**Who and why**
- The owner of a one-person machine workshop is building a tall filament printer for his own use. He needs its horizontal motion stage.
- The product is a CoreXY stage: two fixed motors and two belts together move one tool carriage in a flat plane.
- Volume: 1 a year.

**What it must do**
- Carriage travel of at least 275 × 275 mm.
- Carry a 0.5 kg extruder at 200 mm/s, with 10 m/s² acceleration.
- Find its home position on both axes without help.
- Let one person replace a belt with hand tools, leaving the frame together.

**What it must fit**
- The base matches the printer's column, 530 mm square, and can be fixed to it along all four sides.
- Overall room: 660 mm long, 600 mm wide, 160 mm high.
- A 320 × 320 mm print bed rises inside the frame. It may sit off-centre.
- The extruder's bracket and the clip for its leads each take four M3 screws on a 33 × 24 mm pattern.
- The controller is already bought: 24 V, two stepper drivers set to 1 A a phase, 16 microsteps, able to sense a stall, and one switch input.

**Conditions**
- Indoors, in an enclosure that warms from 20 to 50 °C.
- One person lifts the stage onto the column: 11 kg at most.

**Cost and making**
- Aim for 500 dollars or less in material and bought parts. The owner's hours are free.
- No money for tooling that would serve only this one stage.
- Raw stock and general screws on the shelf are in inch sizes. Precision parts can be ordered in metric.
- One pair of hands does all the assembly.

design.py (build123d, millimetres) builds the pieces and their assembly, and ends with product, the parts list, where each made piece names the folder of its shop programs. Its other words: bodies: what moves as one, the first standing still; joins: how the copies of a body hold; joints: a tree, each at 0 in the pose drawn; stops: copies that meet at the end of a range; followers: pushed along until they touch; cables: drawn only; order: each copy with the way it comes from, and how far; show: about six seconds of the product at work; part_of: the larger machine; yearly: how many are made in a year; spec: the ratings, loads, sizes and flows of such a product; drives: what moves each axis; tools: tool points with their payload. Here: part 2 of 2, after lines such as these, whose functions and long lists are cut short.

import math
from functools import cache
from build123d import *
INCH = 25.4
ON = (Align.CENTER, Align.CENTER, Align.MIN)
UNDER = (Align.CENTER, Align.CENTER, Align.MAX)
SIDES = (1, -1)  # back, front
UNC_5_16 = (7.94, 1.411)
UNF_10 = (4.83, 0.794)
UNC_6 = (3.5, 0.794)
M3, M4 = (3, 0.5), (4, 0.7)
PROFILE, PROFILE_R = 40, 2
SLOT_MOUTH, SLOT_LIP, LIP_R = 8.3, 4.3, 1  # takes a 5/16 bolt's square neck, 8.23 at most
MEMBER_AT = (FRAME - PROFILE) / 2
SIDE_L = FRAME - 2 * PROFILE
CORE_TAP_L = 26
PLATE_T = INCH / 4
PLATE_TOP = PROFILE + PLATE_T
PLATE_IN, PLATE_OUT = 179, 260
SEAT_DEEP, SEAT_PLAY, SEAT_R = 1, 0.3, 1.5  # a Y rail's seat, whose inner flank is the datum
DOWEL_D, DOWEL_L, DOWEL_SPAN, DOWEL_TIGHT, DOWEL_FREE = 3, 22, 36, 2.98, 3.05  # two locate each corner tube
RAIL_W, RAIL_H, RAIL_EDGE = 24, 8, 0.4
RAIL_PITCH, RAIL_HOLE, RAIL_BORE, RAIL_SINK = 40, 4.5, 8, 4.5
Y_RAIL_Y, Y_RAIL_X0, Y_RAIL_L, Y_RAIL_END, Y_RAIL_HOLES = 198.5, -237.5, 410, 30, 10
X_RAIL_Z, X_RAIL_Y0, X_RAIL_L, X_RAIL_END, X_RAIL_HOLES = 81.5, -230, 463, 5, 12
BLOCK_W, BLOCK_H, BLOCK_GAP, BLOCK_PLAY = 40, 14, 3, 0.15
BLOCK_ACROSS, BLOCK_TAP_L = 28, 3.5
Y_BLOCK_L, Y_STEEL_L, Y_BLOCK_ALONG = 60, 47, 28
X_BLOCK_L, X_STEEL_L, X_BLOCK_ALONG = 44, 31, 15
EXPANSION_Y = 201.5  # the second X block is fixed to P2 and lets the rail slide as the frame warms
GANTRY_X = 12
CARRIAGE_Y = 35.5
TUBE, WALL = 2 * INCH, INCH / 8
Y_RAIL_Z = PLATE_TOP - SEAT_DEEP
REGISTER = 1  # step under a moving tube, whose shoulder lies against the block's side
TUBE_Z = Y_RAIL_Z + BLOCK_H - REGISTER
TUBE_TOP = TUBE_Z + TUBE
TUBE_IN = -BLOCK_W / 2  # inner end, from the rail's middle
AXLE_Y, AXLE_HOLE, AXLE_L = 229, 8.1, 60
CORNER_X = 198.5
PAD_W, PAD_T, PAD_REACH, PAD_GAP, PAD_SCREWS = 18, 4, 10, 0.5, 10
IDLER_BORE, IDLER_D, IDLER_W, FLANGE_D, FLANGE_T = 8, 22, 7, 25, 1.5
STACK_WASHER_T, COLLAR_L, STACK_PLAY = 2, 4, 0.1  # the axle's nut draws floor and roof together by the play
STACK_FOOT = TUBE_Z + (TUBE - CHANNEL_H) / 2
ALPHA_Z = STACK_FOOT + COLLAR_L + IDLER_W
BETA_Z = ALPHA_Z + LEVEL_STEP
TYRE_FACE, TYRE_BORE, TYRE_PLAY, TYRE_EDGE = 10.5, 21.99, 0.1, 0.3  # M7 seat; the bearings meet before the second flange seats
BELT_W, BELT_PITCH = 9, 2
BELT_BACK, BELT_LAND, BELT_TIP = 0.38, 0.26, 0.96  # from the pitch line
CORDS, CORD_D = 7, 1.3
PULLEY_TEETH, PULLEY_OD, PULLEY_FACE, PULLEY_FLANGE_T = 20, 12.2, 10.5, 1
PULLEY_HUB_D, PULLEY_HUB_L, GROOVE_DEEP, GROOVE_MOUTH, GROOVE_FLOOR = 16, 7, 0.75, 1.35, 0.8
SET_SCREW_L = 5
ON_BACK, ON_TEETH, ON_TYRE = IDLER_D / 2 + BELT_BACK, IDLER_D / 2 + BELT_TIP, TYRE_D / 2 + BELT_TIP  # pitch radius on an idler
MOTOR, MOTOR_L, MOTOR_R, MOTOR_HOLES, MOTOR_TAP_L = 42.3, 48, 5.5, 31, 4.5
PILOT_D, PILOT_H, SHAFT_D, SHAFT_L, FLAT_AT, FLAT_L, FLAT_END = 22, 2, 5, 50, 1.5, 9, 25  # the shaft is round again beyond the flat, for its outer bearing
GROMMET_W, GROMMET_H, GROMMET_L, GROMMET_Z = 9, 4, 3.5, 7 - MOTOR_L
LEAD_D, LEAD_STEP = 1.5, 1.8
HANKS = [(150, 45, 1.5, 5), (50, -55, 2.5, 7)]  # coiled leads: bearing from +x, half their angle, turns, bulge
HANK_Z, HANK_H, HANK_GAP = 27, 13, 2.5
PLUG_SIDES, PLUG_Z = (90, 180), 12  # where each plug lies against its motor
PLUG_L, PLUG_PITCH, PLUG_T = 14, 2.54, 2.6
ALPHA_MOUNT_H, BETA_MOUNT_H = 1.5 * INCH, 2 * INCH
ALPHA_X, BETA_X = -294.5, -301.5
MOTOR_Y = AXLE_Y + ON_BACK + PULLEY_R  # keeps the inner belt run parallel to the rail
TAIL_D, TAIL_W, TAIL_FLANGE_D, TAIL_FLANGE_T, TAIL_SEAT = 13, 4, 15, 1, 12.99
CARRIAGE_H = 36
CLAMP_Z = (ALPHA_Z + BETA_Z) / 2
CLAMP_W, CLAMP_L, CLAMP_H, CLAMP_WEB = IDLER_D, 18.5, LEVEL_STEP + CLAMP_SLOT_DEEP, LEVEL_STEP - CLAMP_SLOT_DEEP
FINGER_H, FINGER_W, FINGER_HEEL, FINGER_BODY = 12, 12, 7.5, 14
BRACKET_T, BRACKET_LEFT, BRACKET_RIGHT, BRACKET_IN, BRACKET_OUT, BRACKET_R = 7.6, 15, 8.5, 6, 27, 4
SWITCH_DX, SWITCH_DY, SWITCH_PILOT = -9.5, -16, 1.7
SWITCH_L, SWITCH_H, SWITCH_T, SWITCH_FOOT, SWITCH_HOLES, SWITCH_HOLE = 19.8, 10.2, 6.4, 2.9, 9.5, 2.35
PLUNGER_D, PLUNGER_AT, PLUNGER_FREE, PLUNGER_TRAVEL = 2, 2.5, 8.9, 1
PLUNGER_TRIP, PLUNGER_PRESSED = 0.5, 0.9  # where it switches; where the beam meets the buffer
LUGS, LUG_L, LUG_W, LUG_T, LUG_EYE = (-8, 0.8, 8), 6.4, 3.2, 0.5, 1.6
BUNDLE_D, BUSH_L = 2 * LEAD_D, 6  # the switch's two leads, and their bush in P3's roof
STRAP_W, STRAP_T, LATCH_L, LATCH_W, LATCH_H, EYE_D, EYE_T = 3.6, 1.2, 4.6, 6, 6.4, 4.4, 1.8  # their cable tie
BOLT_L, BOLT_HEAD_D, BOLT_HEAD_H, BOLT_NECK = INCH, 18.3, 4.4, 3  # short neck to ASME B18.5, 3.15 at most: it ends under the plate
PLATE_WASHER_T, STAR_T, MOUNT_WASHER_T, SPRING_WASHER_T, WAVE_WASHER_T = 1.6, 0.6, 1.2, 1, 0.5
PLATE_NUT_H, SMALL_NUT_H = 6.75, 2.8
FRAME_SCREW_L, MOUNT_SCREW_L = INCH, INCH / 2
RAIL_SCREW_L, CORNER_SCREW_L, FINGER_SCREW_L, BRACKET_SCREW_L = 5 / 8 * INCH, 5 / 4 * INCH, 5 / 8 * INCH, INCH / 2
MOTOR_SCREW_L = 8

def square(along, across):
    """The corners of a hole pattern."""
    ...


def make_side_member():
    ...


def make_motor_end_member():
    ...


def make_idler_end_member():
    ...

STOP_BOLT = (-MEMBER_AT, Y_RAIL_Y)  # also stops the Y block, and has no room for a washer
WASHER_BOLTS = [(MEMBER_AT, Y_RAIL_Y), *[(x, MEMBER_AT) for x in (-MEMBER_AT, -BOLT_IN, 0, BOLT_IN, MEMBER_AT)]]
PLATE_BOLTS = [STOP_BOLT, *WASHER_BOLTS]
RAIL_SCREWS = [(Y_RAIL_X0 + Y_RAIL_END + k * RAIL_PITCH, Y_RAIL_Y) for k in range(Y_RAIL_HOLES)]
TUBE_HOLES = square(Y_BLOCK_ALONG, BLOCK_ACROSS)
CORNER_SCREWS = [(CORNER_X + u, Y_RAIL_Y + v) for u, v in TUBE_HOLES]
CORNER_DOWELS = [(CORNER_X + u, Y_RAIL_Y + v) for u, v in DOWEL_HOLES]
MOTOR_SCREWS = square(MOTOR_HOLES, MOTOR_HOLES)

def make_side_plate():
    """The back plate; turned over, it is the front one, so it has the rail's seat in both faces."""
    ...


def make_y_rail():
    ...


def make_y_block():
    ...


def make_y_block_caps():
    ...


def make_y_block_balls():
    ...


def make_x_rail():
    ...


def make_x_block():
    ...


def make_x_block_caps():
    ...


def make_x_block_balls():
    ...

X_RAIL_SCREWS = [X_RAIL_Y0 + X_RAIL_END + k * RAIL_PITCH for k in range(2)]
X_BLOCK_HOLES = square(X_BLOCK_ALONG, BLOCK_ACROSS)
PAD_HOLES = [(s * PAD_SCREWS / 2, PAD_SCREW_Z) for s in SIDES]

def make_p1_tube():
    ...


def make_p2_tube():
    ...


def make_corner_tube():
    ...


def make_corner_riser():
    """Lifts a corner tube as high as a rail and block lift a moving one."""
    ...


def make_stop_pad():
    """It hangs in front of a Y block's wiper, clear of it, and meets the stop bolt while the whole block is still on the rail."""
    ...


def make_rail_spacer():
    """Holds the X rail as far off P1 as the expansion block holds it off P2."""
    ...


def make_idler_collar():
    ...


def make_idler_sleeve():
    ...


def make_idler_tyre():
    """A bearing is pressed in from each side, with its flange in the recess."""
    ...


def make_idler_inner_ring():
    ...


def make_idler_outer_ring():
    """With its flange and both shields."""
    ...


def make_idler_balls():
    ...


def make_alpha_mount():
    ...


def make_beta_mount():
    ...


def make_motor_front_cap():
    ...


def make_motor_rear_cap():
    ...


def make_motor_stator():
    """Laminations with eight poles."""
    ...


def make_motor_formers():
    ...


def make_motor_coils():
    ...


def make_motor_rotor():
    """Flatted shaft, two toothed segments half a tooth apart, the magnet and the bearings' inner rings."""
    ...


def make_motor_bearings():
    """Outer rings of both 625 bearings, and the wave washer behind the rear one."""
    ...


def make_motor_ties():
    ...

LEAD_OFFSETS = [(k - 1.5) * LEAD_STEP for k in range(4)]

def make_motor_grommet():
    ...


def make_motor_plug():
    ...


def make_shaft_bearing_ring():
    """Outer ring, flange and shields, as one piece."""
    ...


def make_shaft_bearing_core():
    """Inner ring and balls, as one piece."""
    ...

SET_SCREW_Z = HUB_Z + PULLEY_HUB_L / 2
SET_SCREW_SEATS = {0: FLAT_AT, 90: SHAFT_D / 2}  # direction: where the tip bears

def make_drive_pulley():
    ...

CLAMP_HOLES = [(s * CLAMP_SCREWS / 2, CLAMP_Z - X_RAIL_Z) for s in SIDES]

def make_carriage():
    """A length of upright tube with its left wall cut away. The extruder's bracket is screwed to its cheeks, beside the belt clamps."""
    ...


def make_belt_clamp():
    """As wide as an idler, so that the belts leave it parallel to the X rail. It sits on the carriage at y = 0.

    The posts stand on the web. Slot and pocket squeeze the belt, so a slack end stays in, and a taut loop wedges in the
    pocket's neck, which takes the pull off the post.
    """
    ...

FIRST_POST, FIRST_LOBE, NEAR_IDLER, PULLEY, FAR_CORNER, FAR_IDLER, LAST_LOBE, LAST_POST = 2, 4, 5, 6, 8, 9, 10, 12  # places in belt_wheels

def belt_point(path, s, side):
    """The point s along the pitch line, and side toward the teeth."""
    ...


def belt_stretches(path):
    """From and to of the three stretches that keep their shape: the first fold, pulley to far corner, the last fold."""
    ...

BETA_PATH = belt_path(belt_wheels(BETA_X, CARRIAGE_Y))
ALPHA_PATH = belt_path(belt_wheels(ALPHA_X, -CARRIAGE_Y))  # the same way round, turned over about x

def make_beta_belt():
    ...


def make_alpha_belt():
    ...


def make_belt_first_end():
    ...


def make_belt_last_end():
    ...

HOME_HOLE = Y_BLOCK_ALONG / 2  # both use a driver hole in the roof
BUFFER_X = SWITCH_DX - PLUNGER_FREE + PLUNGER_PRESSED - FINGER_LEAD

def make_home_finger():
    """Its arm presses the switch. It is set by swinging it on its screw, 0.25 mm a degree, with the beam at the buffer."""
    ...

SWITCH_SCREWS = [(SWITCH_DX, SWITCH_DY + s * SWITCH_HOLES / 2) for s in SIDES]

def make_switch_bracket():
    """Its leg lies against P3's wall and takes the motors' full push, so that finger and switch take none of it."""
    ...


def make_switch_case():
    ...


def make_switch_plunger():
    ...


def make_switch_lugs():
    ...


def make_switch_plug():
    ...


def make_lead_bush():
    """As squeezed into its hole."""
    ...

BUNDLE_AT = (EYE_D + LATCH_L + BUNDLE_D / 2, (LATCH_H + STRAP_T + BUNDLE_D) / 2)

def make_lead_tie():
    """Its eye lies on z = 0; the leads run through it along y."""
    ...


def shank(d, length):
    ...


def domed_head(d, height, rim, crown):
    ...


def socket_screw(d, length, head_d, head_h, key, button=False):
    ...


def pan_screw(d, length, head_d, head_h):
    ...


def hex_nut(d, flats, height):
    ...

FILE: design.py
def lock_nut(d, flats, height, collar):
    with BuildPart() as nut:
        add(hex_nut(d, flats, height))
        with Locations((0, 0, height)):
            Cone(0.47 * flats, 0.4 * flats, collar, align=ON)
        Hole(d / 2)
    return nut.part


def washer(bore, outside, thickness):
    with BuildPart() as ring:
        Cylinder(outside / 2, thickness, align=ON)
        Hole(bore / 2)
    return ring.part


def make_plate_bolt():
    """Its square neck sits between the lips of a slot."""
    with BuildPart() as bolt:
        add(domed_head(BOLT_HEAD_D, BOLT_HEAD_H, 0.5, 2))
        Box(8, 8, BOLT_NECK, align=UNDER)
        add(shank(UNC_5_16[0], BOLT_L))
    return bolt.part


def make_plate_nut():
    return hex_nut(UNC_5_16[0], INCH / 2, PLATE_NUT_H)


def make_plate_washer():
    return washer(8.7, 19, PLATE_WASHER_T)


def make_frame_screw():
    return socket_screw(UNC_5_16[0], FRAME_SCREW_L, 13.9, 4.2, 4.76, button=True)


def make_mount_screw():
    return socket_screw(UNF_10[0], MOUNT_SCREW_L, 9.2, 2.6, 3.18, button=True)


def make_mount_washer():
    return washer(5.2, 11, MOUNT_WASHER_T)


def make_rail_screw():
    return pan_screw(UNC_6[0], RAIL_SCREW_L, 6.9, 2.5)


def make_corner_screw():
    """Its key passes the hole in the tube's roof."""
    return socket_screw(UNC_6[0], CORNER_SCREW_L, 6.65, 1.85, 2, button=True)


def make_finger_screw():
    return pan_screw(UNC_6[0], FINGER_SCREW_L, 6.9, 2.5)


def make_bracket_screw():
    return pan_screw(UNC_6[0], BRACKET_SCREW_L, 6.9, 2.5)


def make_small_nut():
    return hex_nut(UNC_6[0], 7.9, SMALL_NUT_H)


def make_star_washer():
    with BuildPart() as star:
        add(washer(3.7, 8, STAR_T))
        with PolarLocations(4, 8):
            Box(2, 1.2, 2 * STAR_T, mode=Mode.SUBTRACT)
    return star.part


def make_axle():
    return socket_screw(8, AXLE_L, 13, 8, 6)


def make_axle_nut():
    return lock_nut(8, 13, 6.8, 2.4)


def make_stack_washer():
    return washer(8.05, 14, STACK_WASHER_T)


def make_corner_dowel():
    with BuildPart() as dowel:
        Cylinder(DOWEL_D / 2, DOWEL_L, align=ON)
        chamfer(dowel.edges().filter_by(GeomType.CIRCLE), 0.3)
    return dowel.part


def make_block_screw():
    return socket_screw(3, 6, 5.7, 1.65, 2, button=True)


def make_tube_screw():
    return socket_screw(3, 5, 5.7, 1.65, 2, button=True)


def make_pad_screw():
    return socket_screw(3, 8, 5.7, 1.65, 2, button=True)


def make_motor_screw():
    return socket_screw(3, MOTOR_SCREW_L, 5.5, 3, 2.5)


def make_spring_washer():
    with BuildPart() as ring:
        add(washer(3.1, 5.6, SPRING_WASHER_T))
        with Locations(Location((2.8, 0, SPRING_WASHER_T / 2), (30, 0, 0))):
            Box(2.8, 0.2, 4 * SPRING_WASHER_T, mode=Mode.SUBTRACT)
    return ring.part


def make_wave_washer():
    """Pressed flat; it keeps a clamp tight as the plastic settles."""
    return washer(3.2, 7, WAVE_WASHER_T)


def make_clamp_screw():
    return pan_screw(3, 25, 5.6, 2.4)


def make_x_rail_screw():
    return socket_screw(4, 18, 7.6, 2.2, 2.5, button=True)


def make_switch_screw():
    return pan_screw(2.2, 13, 4.2, 1.8)


def make_set_screw():
    with BuildPart() as screw:
        add(shank(3, SET_SCREW_L))
        with BuildSketch():
            RegularPolygon(0.75, 6, major_radius=False)
        extrude(amount=-2, mode=Mode.SUBTRACT)
    return screw.part


# ---------------------------------------------------------------- Places

FLIP = Rot(X=180)
TO_RIGHT = Rot(Y=90)  # a screw's head looks that way
TUBE_FACE = GANTRY_X + TUBE / 2
X_RAIL_X = TUBE_FACE + BLOCK_H  # the X rail's underside, which looks to the right
HALF_TURN = {1: Rot(), -1: Rot(Z=180)}


def on_plates(spots, z, turn=Rot()):
    """The same spots on the back plate and on the front one."""
    return [Pos(x, side * y, z) * turn for side in SIDES for x, y in spots]


def on_x_rail(y):
    return Plane((X_RAIL_X, y, X_RAIL_Z), x_dir=(0, 1, 0), z_dir=(-1, 0, 0)).location


AXLES = {"P1": (GANTRY_X, -1), "P2": (GANTRY_X, 1), "P3": (CORNER_X, -1), "P4": (CORNER_X, 1)}
TUBE_AT = {name: Pos(x, side * Y_RAIL_Y, TUBE_Z) * HALF_TURN[side] for name, (x, side) in AXLES.items()}
AXLE_AT = [Pos(x, side * AXLE_Y) for x, side in AXLES.values()]
BEARING_AT = [axle * Pos(Z=z) * turn * Pos(Z=-IDLER_W) for axle in AXLE_AT for z in (ALPHA_Z, BETA_Z) for turn in (Rot(), FLIP)]
TYRES = {"P4": ALPHA_Z, "P3": BETA_Z}
TYRE_AT = [Pos(AXLES[tube][0], AXLES[tube][1] * AXLE_Y, z - TYRE_PLAY / 2) for tube, z in TYRES.items()]
PAD_AT = on_plates([(GANTRY_X - TUBE / 2, Y_RAIL_Y)], TUBE_Z)
MOUNT_AT = [Pos(ALPHA_X, MOTOR_Y, PLATE_TOP), Pos(BETA_X, -MOTOR_Y, PLATE_TOP)]
TAIL_AT = [mount * Pos(Z=WALL + TAIL_FLANGE_T - TAIL_W) for mount in MOUNT_AT]
MOTOR_AT = [mount * Pos(Z=height) * FLIP for mount, height in zip(MOUNT_AT, (ALPHA_MOUNT_H, BETA_MOUNT_H))]
PULLEY_AT = [mount * Pos(Z=z - PLATE_TOP) * FLIP for mount, z in zip(MOUNT_AT, (ALPHA_Z, BETA_Z))]
PLUG_AT = [Pos(motor.position) * Rot(Z=side) * Plane((MOTOR / 2, way * PLUG_L / 2, PLUG_Z), x_dir=(0, -way, 0), z_dir=(1, 0, 0)).location
           for motor, side, way in zip(MOTOR_AT, PLUG_SIDES, SIDES)]
Y_BLOCK_AT = on_plates([(GANTRY_X, Y_RAIL_Y)], Y_RAIL_Z)
X_BLOCK_AT = [on_x_rail(CARRIAGE_Y), on_x_rail(EXPANSION_Y)]
CARRIAGE_AT = Pos(GANTRY_X, CARRIAGE_Y, X_RAIL_Z)
CLAMP_AT = [Pos(GANTRY_X, CARRIAGE_Y + side * TUBE / 2, CLAMP_Z) * HALF_TURN[side] for side in SIDES]
BELT_AT = [Pos(Z=ALPHA_Z) * FLIP, Pos(Z=BETA_Z)]
BELT_END_AT = [Pos(Y=2 * CARRIAGE_Y) * BELT_AT[0], BELT_AT[1]]
FINGER_AT = Pos(GANTRY_X + HOME_HOLE, BLOCK_ACROSS / 2 - Y_RAIL_Y, TUBE_TOP)
BRACKET_AT = Pos(CORNER_X - HOME_HOLE, BLOCK_ACROSS / 2 - Y_RAIL_Y, TUBE_TOP)
SWITCH_AT = BRACKET_AT * Pos(SWITCH_DX, SWITCH_DY, BRACKET_T)
BUSH_AT = BRACKET_AT * Pos(0, -BLOCK_ACROSS, -BUSH_L)
LEAD_TIE_AT = Pos(CORNER_X - HOME_HOLE, BLOCK_ACROSS / 2 - Y_RAIL_Y, PROFILE - STAR_T - SMALL_NUT_H) * FLIP  # on the end of a corner screw
LEADS_X = LEAD_TIE_AT.position.X + BUNDLE_AT[0]
SWITCH_PLUG_AT = Pos(LEADS_X, -PLATE_IN - 26) * Rot(Z=-90)  # under the front plate

if __name__ == "__main__":
    def copies(piece, places):
        return [place * piece for place in places]

    small_nut, star_washer = make_small_nut(), make_star_washer()
    plate_nut, side_plate = make_plate_nut(), make_side_plate()
    assembly = Compound(children=[
        *copies(make_side_member(), on_plates([(0, MEMBER_AT)], PROFILE / 2)),  # Side member
        Pos(-MEMBER_AT, 0, PROFILE / 2) * make_motor_end_member(),  # Motor end member-1
        Pos(MEMBER_AT, 0, PROFILE / 2) * make_idler_end_member(),  # Idler end member-1
        *copies(make_frame_screw(), [Pos(end * (SIDE_L / 2 + SLOT_LIP), side * MEMBER_AT, PROFILE / 2) * Rot(Y=end * 90) for side in SIDES for end in SIDES]),  # Frame screw
        Pos(Z=PROFILE) * side_plate,  # Side plate-1
        Pos(Z=PLATE_TOP) * FLIP * side_plate,  # Side plate-2
        *copies(make_plate_bolt(), on_plates(PLATE_BOLTS, PROFILE - SLOT_LIP, FLIP)),  # Plate bolt
        *copies(make_plate_washer(), on_plates(WASHER_BOLTS, PLATE_TOP)),  # Plate washer
        *copies(plate_nut, on_plates(WASHER_BOLTS, PLATE_TOP + PLATE_WASHER_T)),  # Plate nut
        *copies(plate_nut, on_plates([STOP_BOLT], PLATE_TOP, Rot(Z=30))),  # Plate nut
        *copies(make_y_rail(), on_plates([(Y_RAIL_X0, Y_RAIL_Y)], Y_RAIL_Z)),  # Y rail
        *copies(make_rail_screw(), on_plates(RAIL_SCREWS, Y_RAIL_Z + RAIL_H - RAIL_SINK)),  # Rail screw
        *copies(star_washer, on_plates(RAIL_SCREWS, PROFILE + SEAT_DEEP, FLIP)),  # Star washer
        *copies(small_nut, on_plates(RAIL_SCREWS, PROFILE + SEAT_DEEP - STAR_T, FLIP)),  # Small nut
        *copies(make_corner_dowel(), on_plates(CORNER_DOWELS, PROFILE)),  # Corner dowel
        *copies(make_corner_riser(), on_plates([(CORNER_X, Y_RAIL_Y)], PLATE_TOP)),  # Corner riser
        *copies(make_corner_tube(), [TUBE_AT["P4"], TUBE_AT["P3"]]),  # Corner tube
        *copies(make_corner_screw(), on_plates(CORNER_SCREWS, TUBE_Z + WALL)),  # Corner screw
        *copies(star_washer, on_plates(CORNER_SCREWS, PROFILE, FLIP)),  # Star washer
        *copies(small_nut, on_plates(CORNER_SCREWS, PROFILE - STAR_T, FLIP)),  # Small nut
        MOUNT_AT[0] * make_alpha_mount(),  # Alpha mount-1
        MOUNT_AT[1] * make_beta_mount(),  # Beta mount-1
        *copies(make_shaft_bearing_ring(), TAIL_AT),  # Shaft bearing ring
        *copies(make_shaft_bearing_core(), TAIL_AT),  # Shaft bearing core
        *copies(make_mount_washer(), [mount * Pos(u, v, -PLATE_T) * FLIP for mount in MOUNT_AT for u, v in MOTOR_SCREWS]),  # Mount washer
        *copies(make_mount_screw(), [mount * Pos(u, v, -PLATE_T - MOUNT_WASHER_T) * FLIP for mount in MOUNT_AT for u, v in MOTOR_SCREWS]),  # Mount screw
        *copies(make_motor_front_cap(), MOTOR_AT),  # Motor front cap
        *copies(make_motor_stator(), MOTOR_AT),  # Motor stator
        *copies(make_motor_formers(), MOTOR_AT),  # Motor formers
        *copies(make_motor_coils(), MOTOR_AT),  # Motor coils
        *copies(make_motor_bearings(), MOTOR_AT),  # Motor bearings
        *copies(make_motor_rotor(), MOTOR_AT),  # Motor rotor
        *copies(make_motor_rear_cap(), MOTOR_AT),  # Motor rear cap
        *copies(make_motor_ties(), MOTOR_AT),  # Motor ties
        *copies(make_motor_grommet(), MOTOR_AT),  # Motor grommet
        *copies(make_motor_plug(), PLUG_AT),  # Motor plug
        *copies(make_spring_washer(), [motor * Pos(u, v, WALL) for motor in MOTOR_AT for u, v in MOTOR_SCREWS]),  # Spring washer
        *copies(make_motor_screw(), [motor * Pos(u, v, WALL + SPRING_WASHER_T) for motor in MOTOR_AT for u, v in MOTOR_SCREWS]),  # Motor screw
        *copies(make_drive_pulley(), PULLEY_AT),  # Drive pulley
        *copies(make_set_screw(), [pulley * Rot(Z=angle) * Pos(seat + SET_SCREW_L, 0, SET_SCREW_Z) * TO_RIGHT for pulley in PULLEY_AT for angle, seat in SET_SCREW_SEATS.items()]),  # Set screw
        *copies(make_y_block(), Y_BLOCK_AT),  # Y block
        *copies(make_y_block_caps(), Y_BLOCK_AT),  # Y block caps
        *copies(make_y_block_balls(), Y_BLOCK_AT),  # Y block balls
        TUBE_AT["P1"] * make_p1_tube(),  # P1 tube-1
        TUBE_AT["P2"] * make_p2_tube(),  # P2 tube-1
        *copies(make_tube_screw(), [block * Pos(u, v, BLOCK_H - REGISTER + WALL) for block in Y_BLOCK_AT for u, v in TUBE_HOLES]),  # Tube screw
        *copies(make_stop_pad(), PAD_AT),  # Stop pad
        *copies(make_pad_screw(), [pad * Pos(-PAD_T, y, z) * Rot(Y=-90) for pad in PAD_AT for y, z in PAD_HOLES]),  # Pad screw
        *copies(make_axle(), [axle * Pos(Z=TUBE_TOP) for axle in AXLE_AT]),  # Axle
        *copies(make_axle_nut(), [axle * Pos(Z=TUBE_Z) * FLIP for axle in AXLE_AT]),  # Axle nut
        *copies(make_idler_collar(), [axle * Pos(Z=STACK_FOOT) for axle in AXLE_AT]),  # Idler collar
        *copies(make_stack_washer(), [axle * Pos(Z=ALPHA_Z + IDLER_W) for axle in AXLE_AT]),  # Stack washer
        *copies(make_idler_inner_ring(), BEARING_AT),  # Idler inner ring
        *copies(make_idler_outer_ring(), BEARING_AT),  # Idler outer ring
        *copies(make_idler_balls(), BEARING_AT),  # Idler balls
        *copies(make_idler_tyre(), TYRE_AT),  # Idler tyre
        *copies(make_idler_sleeve(), [axle * Pos(Z=BETA_Z + IDLER_W) for axle in AXLE_AT]),  # Idler sleeve
        on_x_rail(X_RAIL_Y0) * make_x_rail(),  # X rail-1
        on_x_rail(sum(X_RAIL_SCREWS) / 2) * Pos(Z=RAIL_H) * make_rail_spacer(),  # Rail spacer-1
        *copies(make_x_rail_screw(), [on_x_rail(y) * FLIP for y in X_RAIL_SCREWS]),  # X rail screw
        *copies(make_x_block(), X_BLOCK_AT),  # X block
        *copies(make_x_block_caps(), X_BLOCK_AT),  # X block caps
        *copies(make_x_block_balls(), X_BLOCK_AT),  # X block balls
        *copies(make_block_screw(), [block * Pos(u, v, BLOCK_H + WALL) for block in X_BLOCK_AT for u, v in X_BLOCK_HOLES]),  # Block screw
        CARRIAGE_AT * make_carriage(),  # Carriage-1
        *copies(make_belt_clamp(), CLAMP_AT),  # Belt clamp
        *copies(make_wave_washer(), [clamp * Pos(x, CLAMP_L) * Rot(X=-90) for clamp in CLAMP_AT for x, _ in CLAMP_HOLES]),  # Wave washer
        *copies(make_clamp_screw(), [clamp * Pos(x, CLAMP_L + WAVE_WASHER_T) * Rot(X=-90) for clamp in CLAMP_AT for x, _ in CLAMP_HOLES]),  # Clamp screw
        BELT_AT[0] * make_alpha_belt(),  # Alpha belt-1
        BELT_AT[1] * make_beta_belt(),  # Beta belt-1
        *copies(make_belt_first_end(), BELT_END_AT),  # Belt first end
        *copies(make_belt_last_end(), BELT_END_AT),  # Belt last end
        FINGER_AT * make_home_finger(),  # Home finger-1
        FINGER_AT * Pos(Z=FINGER_H) * make_finger_screw(),  # Finger screw-1
        BRACKET_AT * make_switch_bracket(),  # Switch bracket-1
        BRACKET_AT * Pos(Z=BRACKET_T) * make_bracket_screw(),  # Bracket screw-1
        BUSH_AT * make_lead_bush(),  # Lead bush-1
        LEAD_TIE_AT * make_lead_tie(),  # Lead tie-1
        LEAD_TIE_AT * Pos(Z=EYE_T) * Rot(Z=30) * small_nut,  # Small nut-29
        SWITCH_AT * make_switch_case(),  # Switch case-1
        SWITCH_AT * make_switch_plunger(),  # Switch plunger-1
        SWITCH_AT * make_switch_lugs(),  # Switch lugs-1
        *copies(make_switch_screw(), [BRACKET_AT * Pos(u, v, BRACKET_T + SWITCH_T) for u, v in SWITCH_SCREWS]),  # Switch screw
        SWITCH_PLUG_AT * make_switch_plug(),  # Switch plug-1
    ])


def named(piece, numbers):
    return [f"{piece}-{n}" for n in numbers]


def nth(piece, k, count):
    """The k-th set of count copies."""
    return named(piece, range(k * count + 1, (k + 1) * count + 1))


def put(names, way=None, travel=30, **more):
    return {"put": names, **({"from": list(way), "travel": travel} if way else {}), **more}


def male(thread, length):
    return [{"male": True, "d": thread[0], "pitch": thread[1], "from": [0, 0, 0], "to": [0, 0, -length]}]


def female(thread, start, end):
    return {"male": False, "d": thread[0], "pitch": thread[1], "from": list(start), "to": list(end)}


def made(folder, material, finish, **more):
    return {"folder": folder, "material": material, "finish": finish, **more}


def unit(name, material, finish, grams, **more):
    return {"bought": name, "material": material, "finish": finish, "grams": grams, **more}


def zinc(name, grams, threads=()):
    return unit(name, "steel", "zinc steel", grams, **({"threads": threads} if threads else {}))


EXTRUDED, ROUND_BAR = "aluminium 6063-T6", "aluminium 6061-T6"
TOOLING_PLATE = ROUND_BAR
YELLOW = "#e3dc3a plastic"
STEPPER = "NEMA 17 stepper motor 42 x 48, 0.9 deg, 1.7 A, 0.52 N m, shaft 5 k5 x 50 with a flat 16 to 25 from the flange, with leads and plug"
Y_GUIDE = "wide miniature profile rail 24 x 8, 410 long, with one long ball carriage"
X_GUIDE = "wide miniature profile rail 24 x 8, 463 long, with two ball carriages"
BEARING = "flanged ball bearing F608ZZ, 8 x 22 x 7"
TAIL_BEARING = "flanged ball bearing F695ZZ C3, 5 x 13 x 4"
BELT = "timing belt GT2, 9 wide, glass cords, open, 2050 long"
SEMS = "socket cap screw M3 x 8 with captive spring washer"
SWITCH = "subminiature microswitch 20 x 10 x 6.4, 5 A 250 V, solder lugs"
MOTOR_PARTS = ["Motor front cap", "Motor stator", "Motor formers", "Motor coils", "Motor bearings", "Motor rotor", "Motor rear cap", "Motor ties", "Motor grommet", "Motor plug"]
BEARING_PARTS = ["Idler inner ring", "Idler outer ring", "Idler balls"]
UP, DOWN, LEFT, RIGHT = (0, 0, 1), (0, 0, -1), (-1, 0, 0), (1, 0, 0)


def block(axis, n):
    return [f"{axis} block{part}-{n}" for part in ("", " caps", " balls")]


def tyre(tube):
    return f"Idler tyre-{list(TYRES).index(tube) + 1}"


def block_threads(along):
    return [female(M3, (u, v, BLOCK_H), (u, v, BLOCK_H - BLOCK_TAP_L)) for u, v in square(along, BLOCK_ACROSS)]


def stack_steps(name):
    """A stack is built on a slave pin, 8 x 45, and slid up the tube's channel to its end. A magnet lifts the pin out
    through the roof; the axle takes its place and screws into its nut, which a spanner holds."""
    k, out = list(AXLES).index(name), (0, AXLES[name][1], 0)
    steps = [put([f"Idler collar-{k + 1}"])]
    for idler, z, cover in ((2 * k, ALPHA_Z, "Stack washer"), (2 * k + 1, BETA_Z, "Idler sleeve")):
        lower, upper = ([f"{part}-{n}" for part in BEARING_PARTS] for n in (2 * idler + 1, 2 * idler + 2))
        if TYRES.get(name) == z:
            steps += [{"group": f"{name} wheel", "steps": [put([tyre(name)]), put(lower, DOWN, 10), put(upper, UP, 10)]}, put([f"@{name} wheel"], UP)]
        else:
            steps += [put(lower, UP), put(upper, UP)]
        steps.append(put([f"{cover}-{k + 1}"], UP))
    return [{"group": f"{name} stack", "steps": steps}, put([f"@{name} stack"], out), put([f"Axle nut-{k + 1}"], LEFT), put([f"Axle-{k + 1}"], UP, 65)]


def floor_screws(names, lift, first_way):
    """Each pair is held under the key from the nearer end of the empty tube, 6 inside its walls."""
    return [put(names[n::2], path=[[0, 0, lift], [0, s * first_way * 30, 0]]) for n, s in enumerate(SIDES)]


def side_steps(k):
    """The back (0) or front (1) plate with all that stands on it. Its bolts hang loose in it and slide into the slots."""
    n, side = k + 1, SIDES[k]
    corner, moving, drive = (("P4", "P2", "Alpha"), ("P3", "P1", "Beta"))[k]
    bolts, screws, washers = nth("Plate bolt", k, 7), nth("Rail screw", k, 10), nth("Plate washer", k, 6)
    nuts = [f"Plate nut-{13 + k}", *nth("Plate nut", k, 6)]
    motor = [put([f"{part}-{n}" for part in MOTOR_PARTS]), put([f"Drive pulley-{n}"], DOWN, 50),
             put([f"Set screw-{2 * k + 1}"], RIGHT, 8), put([f"Set screw-{2 * k + 2}"], (0, -1, 0), 8),             {"group": f"{drive} support", "steps": [put([f"{drive} mount-1"]), put([f"Shaft bearing ring-{n}", f"Shaft bearing core-{n}"], UP, 55)]},
             put([f"@{drive} support"], DOWN, 55),  # a pin pushes the shaft home from behind, against a tube under the inner ring; the motor's screws are tightened once it turns freely
             *[put([f"Motor screw-{4 * k + m + 1}", f"Spring washer-{4 * k + m + 1}"], path=[[0, 0, -10], [u, 0, 0]]) for m, (u, _) in enumerate(MOTOR_SCREWS)]]
    plate = [put([f"Side plate-{n}"]), put(nth("Corner dowel", k, 2), UP, 10), put([f"Y rail-{n}", *block("Y", n)], UP),  # the rail is pushed against its seat's inner flank
             put(screws[:5] + screws[7:], UP, 20), put(screws[5:7], UP, 20, aside={part: [-2 * Y_BLOCK_L, 0, 0] for part in block("Y", n)}),
             put(nth("Star washer", k, 10), DOWN, 10), put(nth("Small nut", k, 10), DOWN, 10),
             {"group": f"{drive} drive", "steps": motor}, put([f"@{drive} drive"], UP),
             put(nth("Mount washer", k, 4), DOWN, 10), put(nth("Mount screw", k, 4), DOWN, 15),
             put(bolts[3:6], DOWN), put(washers[2:5], UP, 16), put(nuts[3:6], UP, 16), put([f"Side member-{n}"], RIGHT, SIDE_L + PROFILE),
             put([f"Frame screw-{2 * k + 1}"], RIGHT), put([f"Frame screw-{2 * k + 2}"], LEFT),
             put(bolts[:3] + bolts[6:], DOWN), put(washers[:2] + washers[5:], UP, 16), put(nuts[:3] + nuts[6:], UP, 16)]
    corner_tube = [put([f"Corner tube-{n}"]), *floor_screws(nth("Corner screw", k, 4), 33, side), *stack_steps(corner)]
    return [{"group": f"side {n}", "steps": plate}, put([f"@side {n}"], (0, side, 0), 90),
            put([f"Corner riser-{n}"], UP), {"group": corner, "steps": corner_tube}, put([f"@{corner}"], UP, 40),
            put(nth("Star washer", 5 + k, 4), DOWN, 12), put(nth("Small nut", 5 + k, 4), DOWN, 12),
            put([f"{moving} tube-1"], UP), *floor_screws(nth("Tube screw", k, 4), 8, 1), *stack_steps(moving)]


def belt_runs(k):
    """The four runs of a belt that change their length, as its cords side by side: clamp to pulley, and far corner to clamp."""
    path, place = (ALPHA_PATH, BETA_PATH)[k], BELT_AT[k]
    first, fixed, last = belt_stretches(path)
    wrap = lambda wheel: [("beam", path[2 * wheel - 1][0] + path[2 * wheel - 1][1] * part) for part in (0, 0.5, 1)]
    middle = (BELT_TIP - BELT_BACK) / 2

    def point(s, z):
        here, ahead = ((place * Pos(*belt_point(path, at, middle), z)).position for at in (s, s + 0.01))
        return list(here), list((ahead - here).normalized())

    runs = [[("carriage", first[1]), *wrap(NEAR_IDLER), ("frame", fixed[0])], [("frame", fixed[1]), *wrap(FAR_IDLER), ("carriage", last[0])]]
    levels = [(BELT_W - CORD_D) * (n / (CORDS - 1) - 0.5) for n in range(CORDS)]
    return [{"d": CORD_D, "finish": "black rubber", "through": [[body, *point(s, z)] for body, s in run]} for run in runs for z in levels]


def motor_leads(k):
    """Four leads from the grommet, coiled against the motor's side, to their plug."""
    middle, spread, turns, bulge = HANKS[k]
    centre = MOTOR_AT[k].position

    def beside(angle, gap, z):
        c, s = math.cos(math.radians(angle)), math.sin(math.radians(angle))
        return centre + Vector(c, s, 0) * (MOTOR / 2 + gap) / (c**6 + s**6) ** (1 / 6) + Vector(0, 0, z)

    leads, steps, sense = [], round(12 * turns), SIDES[k]
    for n, colour in enumerate(("black", "green", "blue", "red")):
        height = HANK_H + LEAD_OFFSETS[n]
        loops = [beside(middle + (spread + sense * 2 * LEAD_OFFSETS[n]) * math.sin(t * math.pi / 6), HANK_GAP + bulge * math.sin(math.pi * t / steps) * (1 - 0.2 * n),
                        HANK_Z + height * math.cos(t * math.pi / 6)) for t in range(steps + 1)]
        start = centre + Vector(sense * LEAD_OFFSETS[n], MOTOR / 2, -GROMMET_Z)
        end = PLUG_AT[k] * Pos(0, -sense * (n - 1.5) * PLUG_PITCH, PLUG_T / 2)
        corner = [beside(angle, HANK_GAP, end.position.Z - centre.Z) for angle in ((), (90, 135))[k]]
        way = [start, start + Vector(-sense * 7, 6, height + HANK_Z + GROMMET_Z), *loops, *corner, end.position]
        ways = [Vector(0, 1, 0), Vector(-sense, 0, 0), *[(b - a).normalized() for a, b in zip(way[1:], way[3:])], end.x_axis.direction]
        leads.append({"d": LEAD_D, "finish": f"{colour} plastic", "through": [["frame", list(p), list(v)] for p, v in zip(way, ways)]})
    return leads


def switch_leads():
    """From the common and the normally closed lug, through the bush, out of P3's inner end, and through the tie under the plate."""
    leads, front, lug_end = [], (0, -1, 0), SWITCH_FOOT + LUG_L
    for side, lug in zip(SIDES, (LUGS[0], LUGS[-1])):
        apart = side * LEAD_D / 2
        on_switch = lambda x, y: (SWITCH_AT * Pos(x, y - lug, SWITCH_T / 2)).position
        in_bush = lambda z: (BUSH_AT * Pos(apart, 0, z)).position
        in_tie = lambda y: (LEAD_TIE_AT * Pos(BUNDLE_AT[0] + apart, y, BUNDLE_AT[1])).position
        if side > 0:
            way = [(on_switch(lug_end, 0), RIGHT), (on_switch(lug_end + 4.5, -4.5), front), (on_switch(lug_end + 3, -15), front)]
        else:
            way = [(on_switch(lug_end - LUG_EYE, 0), front)]
        way += [(in_bush(BUSH_L + 5), DOWN), (in_bush(-2), DOWN), (in_bush(-9) + Vector(0, 8, 0), (0, 1, 0))]
        way += [((LEADS_X + apart, LEAD_D + 1 - PLATE_IN, z), DOWN) for z in (ALPHA_Z, PROFILE - 3)]
        way += [(in_tie(-STRAP_W / 2), front), (in_tie(STRAP_W), front), ((LEADS_X + apart, -PLATE_IN - 17, PROFILE / 2 - 4), DOWN)]
        way += [((SWITCH_PLUG_AT * Pos(0, side * PLUG_PITCH / 2, PLUG_T / 2)).position, front)]
        leads.append({"d": LEAD_D, "finish": "yellow plastic", "through": [["frame", list(p), list(v)] for p, v in way]})
    return leads


def go(y, x, seconds):
    """A move of the show. A belt passes its motor and the corners by the sum or the difference of both axes, and the beam's idlers by X alone."""
    passed = (x - y, x + y)
    turns = {motor: -DEGREES_PER_MM * length for motor, length in zip(DRIVES, passed)}
    for name, (tube, level, _) in IDLERS.items():
        radius = -ON_BACK if tube == ("P2", "P1")[level] else ON_TYRE if name.endswith("tyre") else ON_TEETH
        turns[name] = -math.degrees((x if tube in MOVING else passed[level]) / radius)
    return {"move": {"Y": y, "X": x, **{name: round(angle) for name, angle in turns.items()}}, "seconds": seconds}


def idlers():
    """All that turns on the axles, by name: its tube, its belt's level, and its copies."""
    found = {}
    for k, tube in enumerate(AXLES):
        for level, z in enumerate(LEVELS):
            pair = [[f"Idler outer ring-{n}", f"Idler balls-{n}"] for n in (4 * k + 2 * level + 1, 4 * k + 2 * level + 2)]
            if TYRES.get(tube) == z:
                found[f"{tube} tyre"] = (tube, level, [tyre(tube), *pair[0], *pair[1]])
            else:
                found.update({f"{tube} bearing {2 * level + half + 1}": (tube, level, parts) for half, parts in enumerate(pair)})
    return found


DRIVES, LEVELS, MOVING = ("alpha", "beta"), (ALPHA_Z, BETA_Z), ("P1", "P2")
IDLERS = idlers()
X_END = Y_RAIL_Y + TUBE_IN - TUBE / 2  # the carriage meets a pulley tube
Y_START = -MEMBER_AT + UNC_5_16[0] / 2 + PAD_REACH + TUBE / 2  # the pads meet the stop bolts, with the blocks 1.9 short of the rails' ends
Y_END = CORNER_X - HOME_HOLE + BUFFER_X - TUBE / 2 - BLOCK_H  # the X rail meets the buffer
Y_HOME = Y_END - PLUNGER_PRESSED + PLUNGER_TRIP  # the switch opens
BELT_ENDS = [("last", 2, 1), ("first", 1, 1), ("first", 2, 2), ("last", 1, 2)]  # which end, of which belt, in which clamp
DEGREES_PER_MM = 360 / (PULLEY_TEETH * BELT_PITCH)

product = {
    "name": "Stacked-belt CoreXY stage",
    "yearly": 1,  # home-built for one printer
    "part_of": "filament printer",
    "pieces": {
        "Side member": made("side_member", EXTRUDED, "aluminium", threads=[female(UNC_5_16, (s * SIDE_L / 2, 0, 0), (s * (SIDE_L / 2 - CORE_TAP_L), 0, 0)) for s in SIDES]),
        "Motor end member": made("motor_end_member", EXTRUDED, "aluminium"),
        "Idler end member": made("idler_end_member", EXTRUDED, "aluminium"),
        "Side plate": made("side_plate", TOOLING_PLATE, "aluminium"),
        "P1 tube": made("p1_tube", EXTRUDED, "aluminium"),
        "P2 tube": made("p2_tube", EXTRUDED, "aluminium"),
        "Corner tube": made("corner_tube", EXTRUDED, "aluminium"),
        "Alpha mount": made("alpha_mount", EXTRUDED, "aluminium"),
        "Beta mount": made("beta_mount", EXTRUDED, "aluminium"),
        "Carriage": made("carriage", EXTRUDED, "aluminium"),
        "Idler sleeve": made("idler_sleeve", ROUND_BAR, "aluminium"),
        "Idler collar": made("idler_collar", ROUND_BAR, "aluminium"),
        "Idler tyre": made("idler_tyre", ROUND_BAR, "aluminium"),
        "Corner riser": made("corner_riser", "ABS", "#c4202c plastic"),
        "Rail spacer": made("rail_spacer", "ABS", YELLOW),
        "Belt clamp": made("belt_clamp", "ABS", YELLOW),
        "Stop pad": made("stop_pad", "ABS", YELLOW),
        "Home finger": made("home_finger", "ABS", YELLOW),
        "Switch bracket": made("switch_bracket", "ABS", YELLOW),
        "Y rail": unit(Y_GUIDE, "stainless steel 420", "ground steel", 575),
        "Y block": unit(Y_GUIDE, "stainless steel 420", "ground steel", 100, threads=block_threads(Y_BLOCK_ALONG)),
        "Y block caps": unit(Y_GUIDE, "acetal (POM)", "black plastic", 5),
        "Y block balls": unit(Y_GUIDE, "bearing steel", "chrome", 4.6),

        "X rail": unit(X_GUIDE, "stainless steel 420", "ground steel", 645),
        "X block": unit(X_GUIDE, "stainless steel 420", "ground steel", 68, threads=block_threads(X_BLOCK_ALONG)),
        "X block caps": unit(X_GUIDE, "acetal (POM)", "black plastic", 5),
        "X block balls": unit(X_GUIDE, "bearing steel", "chrome", 3.3),
        "Motor front cap": unit(STEPPER, "die-cast aluminium", "black paint", 29, threads=[female(M3, (u, v, 0), (u, v, -MOTOR_TAP_L)) for u, v in MOTOR_SCREWS]),
        "Motor stator": unit(STEPPER, "laminated steel", "black paint", 150),
        "Motor formers": unit(STEPPER, "PA6", "white plastic", 1),
        "Motor coils": unit(STEPPER, "copper", "copper", 30),
        "Motor bearings": unit(STEPPER, "bearing steel", "ground steel", 8),
        "Motor rotor": unit(STEPPER, "steel", "ground steel", 99),
        "Motor rear cap": unit(STEPPER, "die-cast aluminium", "black paint", 28),
        "Motor ties": unit(STEPPER, "steel", "zinc steel", 9),
        "Motor grommet": unit(STEPPER, "PA6", "black plastic", 0.2),
        "Motor plug": unit(STEPPER, "PA6", "black plastic", 0.6),
        "Shaft bearing ring": unit(TAIL_BEARING, "bearing steel", "ground steel", 2.2),
        "Shaft bearing core": unit(TAIL_BEARING, "bearing steel", "ground steel", 0.9),
        "Drive pulley": unit("timing pulley GT2, 20 teeth, 9 mm belt, bore 5", "aluminium 6061", "aluminium", 6.5,
                             threads=[female(M3, (SHAFT_D / 2 * c, SHAFT_D / 2 * s, SET_SCREW_Z), (PULLEY_HUB_D / 2 * c, PULLEY_HUB_D / 2 * s, SET_SCREW_Z)) for c, s in ((1, 0), (0, 1))]),
        "Idler inner ring": unit(BEARING, "bearing steel", "ground steel", 3.2),
        "Idler outer ring": unit(BEARING, "bearing steel", "ground steel", 8.2),
        "Idler balls": unit(BEARING, "bearing steel", "chrome", 1.8),
        "Alpha belt": unit(BELT, "rubber", "black rubber", 12, flexible=True),
        "Beta belt": unit(BELT, "rubber", "black rubber", 12, flexible=True),
        "Belt first end": unit(BELT, "rubber", "black rubber", 0.7, flexible=True),
        "Belt last end": unit(BELT, "rubber", "black rubber", 0.55, flexible=True),
        "Switch case": unit(SWITCH, "pbt", "black plastic", 1.3),
        "Switch plunger": unit(SWITCH, "pbt", "red plastic", 0.02),
        "Switch lugs": unit(SWITCH, "brass", "silver-plated", 0.12),
        "Switch plug": unit("crimp plug, 2 ways, 2.54 mm, keyed", "PA6", "black plastic", 0.25),
        "Lead bush": unit("silicone sleeving 3 x 4.8, 6 long", "silicone", "black rubber", 0.08),
        "Lead tie": unit("cable tie 3.6 x 150, screw eye M4, nylon, 180 N", "pa66", "black plastic", 0.4, flexible=True),
        "Plate bolt": zinc("carriage bolt 5/16-18 x 1 in, short square neck, ASME B18.5", 15, [{**male(UNC_5_16, BOLT_L)[0], "from": [0, 0, -BOLT_NECK]}]),
        "Plate nut": zinc("hexagon nut 5/16-18", 4.7, [female(UNC_5_16, (0, 0, 0), (0, 0, PLATE_NUT_H))]),
        "Plate washer": zinc("flat washer 5/16 in, 19 x 1.6", 2.8),
        "Frame screw": zinc("button head socket screw 5/16-18 x 1 in", 12, male(UNC_5_16, FRAME_SCREW_L)),
        "Mount screw": zinc("button head socket screw 10-32 x 1/2 in", 2.4, male(UNF_10, MOUNT_SCREW_L)),
        "Mount washer": zinc("flat washer no. 10, 11 x 1.2", 0.7),
        "Rail screw": zinc("pan head machine screw 6-32 x 5/8 in", 1.5, male(UNC_6, RAIL_SCREW_L)),
        "Corner screw": zinc("button head socket screw 6-32 x 1 1/4 in", 2.4, male(UNC_6, CORNER_SCREW_L)),
        "Finger screw": zinc("pan head machine screw 6-32 x 5/8 in", 1.5, male(UNC_6, FINGER_SCREW_L)),
        "Bracket screw": zinc("pan head machine screw 6-32 x 1/2 in", 1.3, male(UNC_6, BRACKET_SCREW_L)),
        "Small nut": zinc("hexagon nut 6-32", 1, [female(UNC_6, (0, 0, 0), (0, 0, SMALL_NUT_H))]),
        "Star washer": zinc("external tooth lock washer no. 6", 0.15),
        "Spring washer": zinc(SEMS, 0.1),
        "Wave washer": {"bought": "DIN137 M3"},
        "Axle": {"bought": "ISO4762 M8x60", "finish": "blackened steel"},
        "Axle nut": {"bought": "ISO7040 M8"},
        "Stack washer": unit("shim ring 8 x 14 x 2, steel, DIN 988", "steel", "ground steel", 1.6),
        "Corner dowel": {"bought": "ISO2338 3x22"},
        "Block screw": {"bought": "ISO7380 M3x6", "finish": "zinc steel"},
        "Tube screw": {"bought": "ISO7380 M3x5", "finish": "zinc steel"},
        "Pad screw": {"bought": "ISO7380 M3x8", "finish": "zinc steel"},
        "Motor screw": zinc(SEMS, 0.8, male(M3, MOTOR_SCREW_L)),
        "Clamp screw": {"bought": "ISO7045 M3x25"},
        "X rail screw": {"bought": "ISO7380 M4x18", "finish": "zinc steel"},
        "Switch screw": {"bought": "TAPPING 2.2x13"},
        "Set screw": {"bought": "ISO4026 M3x5"},
    },
    "bodies": {
        "frame": ["Motor end member-1"],
        "beam": ["P1 tube-1", "P2 tube-1", *block("Y", 1), *block("Y", 2), *nth("Tube screw", 0, 8), *nth("Stop pad", 0, 2), *nth("Pad screw", 0, 4),
                 *nth("Axle", 0, 2), *nth("Axle nut", 0, 2), *nth("Idler collar", 0, 2), *nth("Stack washer", 0, 2), *nth("Idler inner ring", 0, 8), *nth("Idler sleeve", 0, 2),
                 "X rail-1", "Rail spacer-1", *nth("X rail screw", 0, 2), *block("X", 2), *nth("Block screw", 1, 4), "Home finger-1", "Finger screw-1"],
        "carriage": ["Carriage-1", *block("X", 1), *nth("Block screw", 0, 4), *nth("Belt clamp", 0, 2), *nth("Wave washer", 0, 4), *nth("Clamp screw", 0, 4),
                     *nth("Belt first end", 0, 2), *nth("Belt last end", 0, 2)],
        **{f"{name} rotor": [f"Motor rotor-{k + 1}", f"Drive pulley-{k + 1}", f"Shaft bearing core-{k + 1}", *nth("Set screw", k, 2)] for k, name in enumerate(DRIVES)},
        **{name: parts for name, (_, _, parts) in IDLERS.items()},
        "plunger": ["Switch plunger-1"],
    },
    "joints": [
        {"name": "Y", "type": "slide", "on": "frame", "moves": "beam", "at": [GANTRY_X, -Y_RAIL_Y, TUBE_Z], "axis": [1, 0, 0], "range": [Y_START - GANTRY_X, Y_END - GANTRY_X]},
        {"name": "X", "type": "slide", "on": "beam", "moves": "carriage", "at": [TUBE_FACE, CARRIAGE_Y, X_RAIL_Z], "axis": [0, 1, 0], "range": [-X_END - CARRIAGE_Y, X_END - CARRIAGE_Y]},
        *[{"name": name, "type": "hinge", "on": "frame", "moves": f"{name} rotor", "at": list(motor.position), "axis": [0, 0, 1]} for name, motor in zip(DRIVES, MOTOR_AT)],
        *[{"name": name, "type": "hinge", "on": "beam" if tube in MOVING else "frame", "moves": name, "at": [AXLES[tube][0], AXLES[tube][1] * AXLE_Y, LEVELS[level]], "axis": [0, 0, 1]}
          for name, (tube, level, _) in IDLERS.items()],
        {"name": "home switch", "type": "slide", "on": "frame", "moves": "plunger", "at": list((SWITCH_AT * Pos(-PLUNGER_FREE, PLUNGER_AT, SWITCH_T / 2)).position), "axis": [1, 0, 0], "range": [0, PLUNGER_TRAVEL]},
    ],
    # Each belt end is folded tooth to tooth and pressed edgewise over its post, into a slot and a pocket that are 7% too narrow for it
    "joins": [[f"Belt {end} end-{belt}", f"Belt clamp-{clamp}", "press"] for end, belt, clamp in BELT_ENDS]
    + [[ring, tyre(tube), "press"] for tube in TYRES for ring in IDLERS[f"{tube} tyre"][2][1::2]]
    + [[dowel, f"Side plate-{k + 1}", "press"] for k in range(2) for dowel in nth("Corner dowel", k, 2)]
    + [[f"Shaft bearing ring-{n}", f"{drive} mount-1", "press"] for n, drive in ((1, "Alpha"), (2, "Beta"))]
    + [[f"Shaft bearing core-{n}", f"Motor rotor-{n}", "press"] for n in (1, 2)]
    + [["Lead bush-1", "Corner tube-2", "press"]],
    "stops": [{"joint": "Y", "at": Y_START - GANTRY_X, "between": ["Stop pad-2", "Plate bolt-8"]},
              {"joint": "Y", "at": Y_END - GANTRY_X, "between": ["X rail-1", "Switch bracket-1"]},
              {"joint": "X", "at": -X_END - CARRIAGE_Y, "between": ["Carriage-1", "P1 tube-1"]},
              {"joint": "X", "at": X_END - CARRIAGE_Y, "between": ["Carriage-1", "P2 tube-1"]}],
    "followers": [{"joint": "home switch", "between": ["Switch plunger-1", "Home finger-1"], "toward": -1}],
    # Both motors drive each axis: 2 x 48 N holding at 1 A, against 28 N for 2 kg at 10 m/s2. One is named for each
    "drives": [{"joint": "Y", "with": "X", "by": ["Motor stator-1", "Motor rotor-1"], "rated": 40, "peak": 80, "speed": 200},
               {"joint": "X", "with": "Y", "by": ["Motor stator-2", "Motor rotor-2"], "rated": 40, "peak": 80, "speed": 200}],
    "tools": [{"on": "Carriage-1", "at": [GANTRY_X, CARRIAGE_Y, X_RAIL_Z - CARRIAGE_H / 2], "payload_kg": 0.5}],  # the extruder, on the M3 holes in both cheeks
    # Supply: 24 V, 3 A, fused, from the printer's controller, whose main switch cuts both drives
    # Alpha and beta motor: one chopper driver each, 1 A a phase (1.7 A rated), by four AWG 26 leads and Motor plug-1 and -2.
    # Y home switch: the controller's 3.3 V input, 1 mA, normally closed, by two leads and Switch plug-1. No brakes, encoders or fans.
    # X home: both drivers' stall output, as the carriage meets P1 at 40 mm/s and 0.4 A; no lead has to reach the beam
    "cables": [*belt_runs(0), *belt_runs(1), *motor_leads(0), *motor_leads(1), *switch_leads()],
    "order": [
        put(["Motor end member-1", "Idler end member-1"]), *side_steps(0), *side_steps(1),
        # The frame screws are tightened with both diagonals alike, then the front plate's nuts, then the back plate's, with a gauge bar between the Y rails at each end
        put(["X rail-1", *block("X", 1), *block("X", 2)], RIGHT), put(nth("Block screw", 1, 4), LEFT, 55),
        put(["Rail spacer-1"], UP), put(nth("X rail screw", 0, 2), RIGHT), put(nth("Stop pad", 0, 2), LEFT), put(nth("Pad screw", 0, 4), LEFT, 12),
        put(["Carriage-1"], LEFT), put(nth("Block screw", 0, 4), LEFT, 55),
        *[step for k, side in enumerate(SIDES) for step in [put(names, (0, side, 0)) for names in ([f"Belt clamp-{k + 1}"], nth("Wave washer", k, 2), nth("Clamp screw", k, 2))]],
        *[put([f"{name} belt-1", f"Belt first end-{n}", f"Belt last end-{n}"], in_place="threaded") for n, name in ((1, "Alpha"), (2, "Beta"))],
        # The alpha mount, then the beta mount, is pulled back and screwed tight, for BELT_PRELOAD in each belt and both pads on their bolts at once
        put(["Lead bush-1"], UP, 10), put(["Home finger-1"], UP), put(["Switch bracket-1"], UP, 45), put(["Finger screw-1", "Bracket screw-1"], UP),
        put(["Lead tie-1"], DOWN, 12), put(["Small nut-29"], DOWN, 12),
        put(["Switch case-1", "Switch plunger-1", "Switch lugs-1"], UP), put(nth("Switch screw", 0, 2), UP, 15), put(["Switch plug-1"], (0, 1, 0), 60),
    ],
    "show": [go(Y_HOME - GANTRY_X, 0, 0.8), go(90, 110, 0.7), go(-200, 110, 1.5), go(-200, -180, 1.5), go(90, -180, 1.5), go(0, 0, 1.1)],
    "spec": {"grams": 9500, "size": [592, 544, 145], "volts": 24, "mates": [["Alpha mount-1", "NEMA 17"], ["Beta mount-1", "NEMA 17"], ["Carriage-1", "M3"]]},  # the mass is an estimate
}
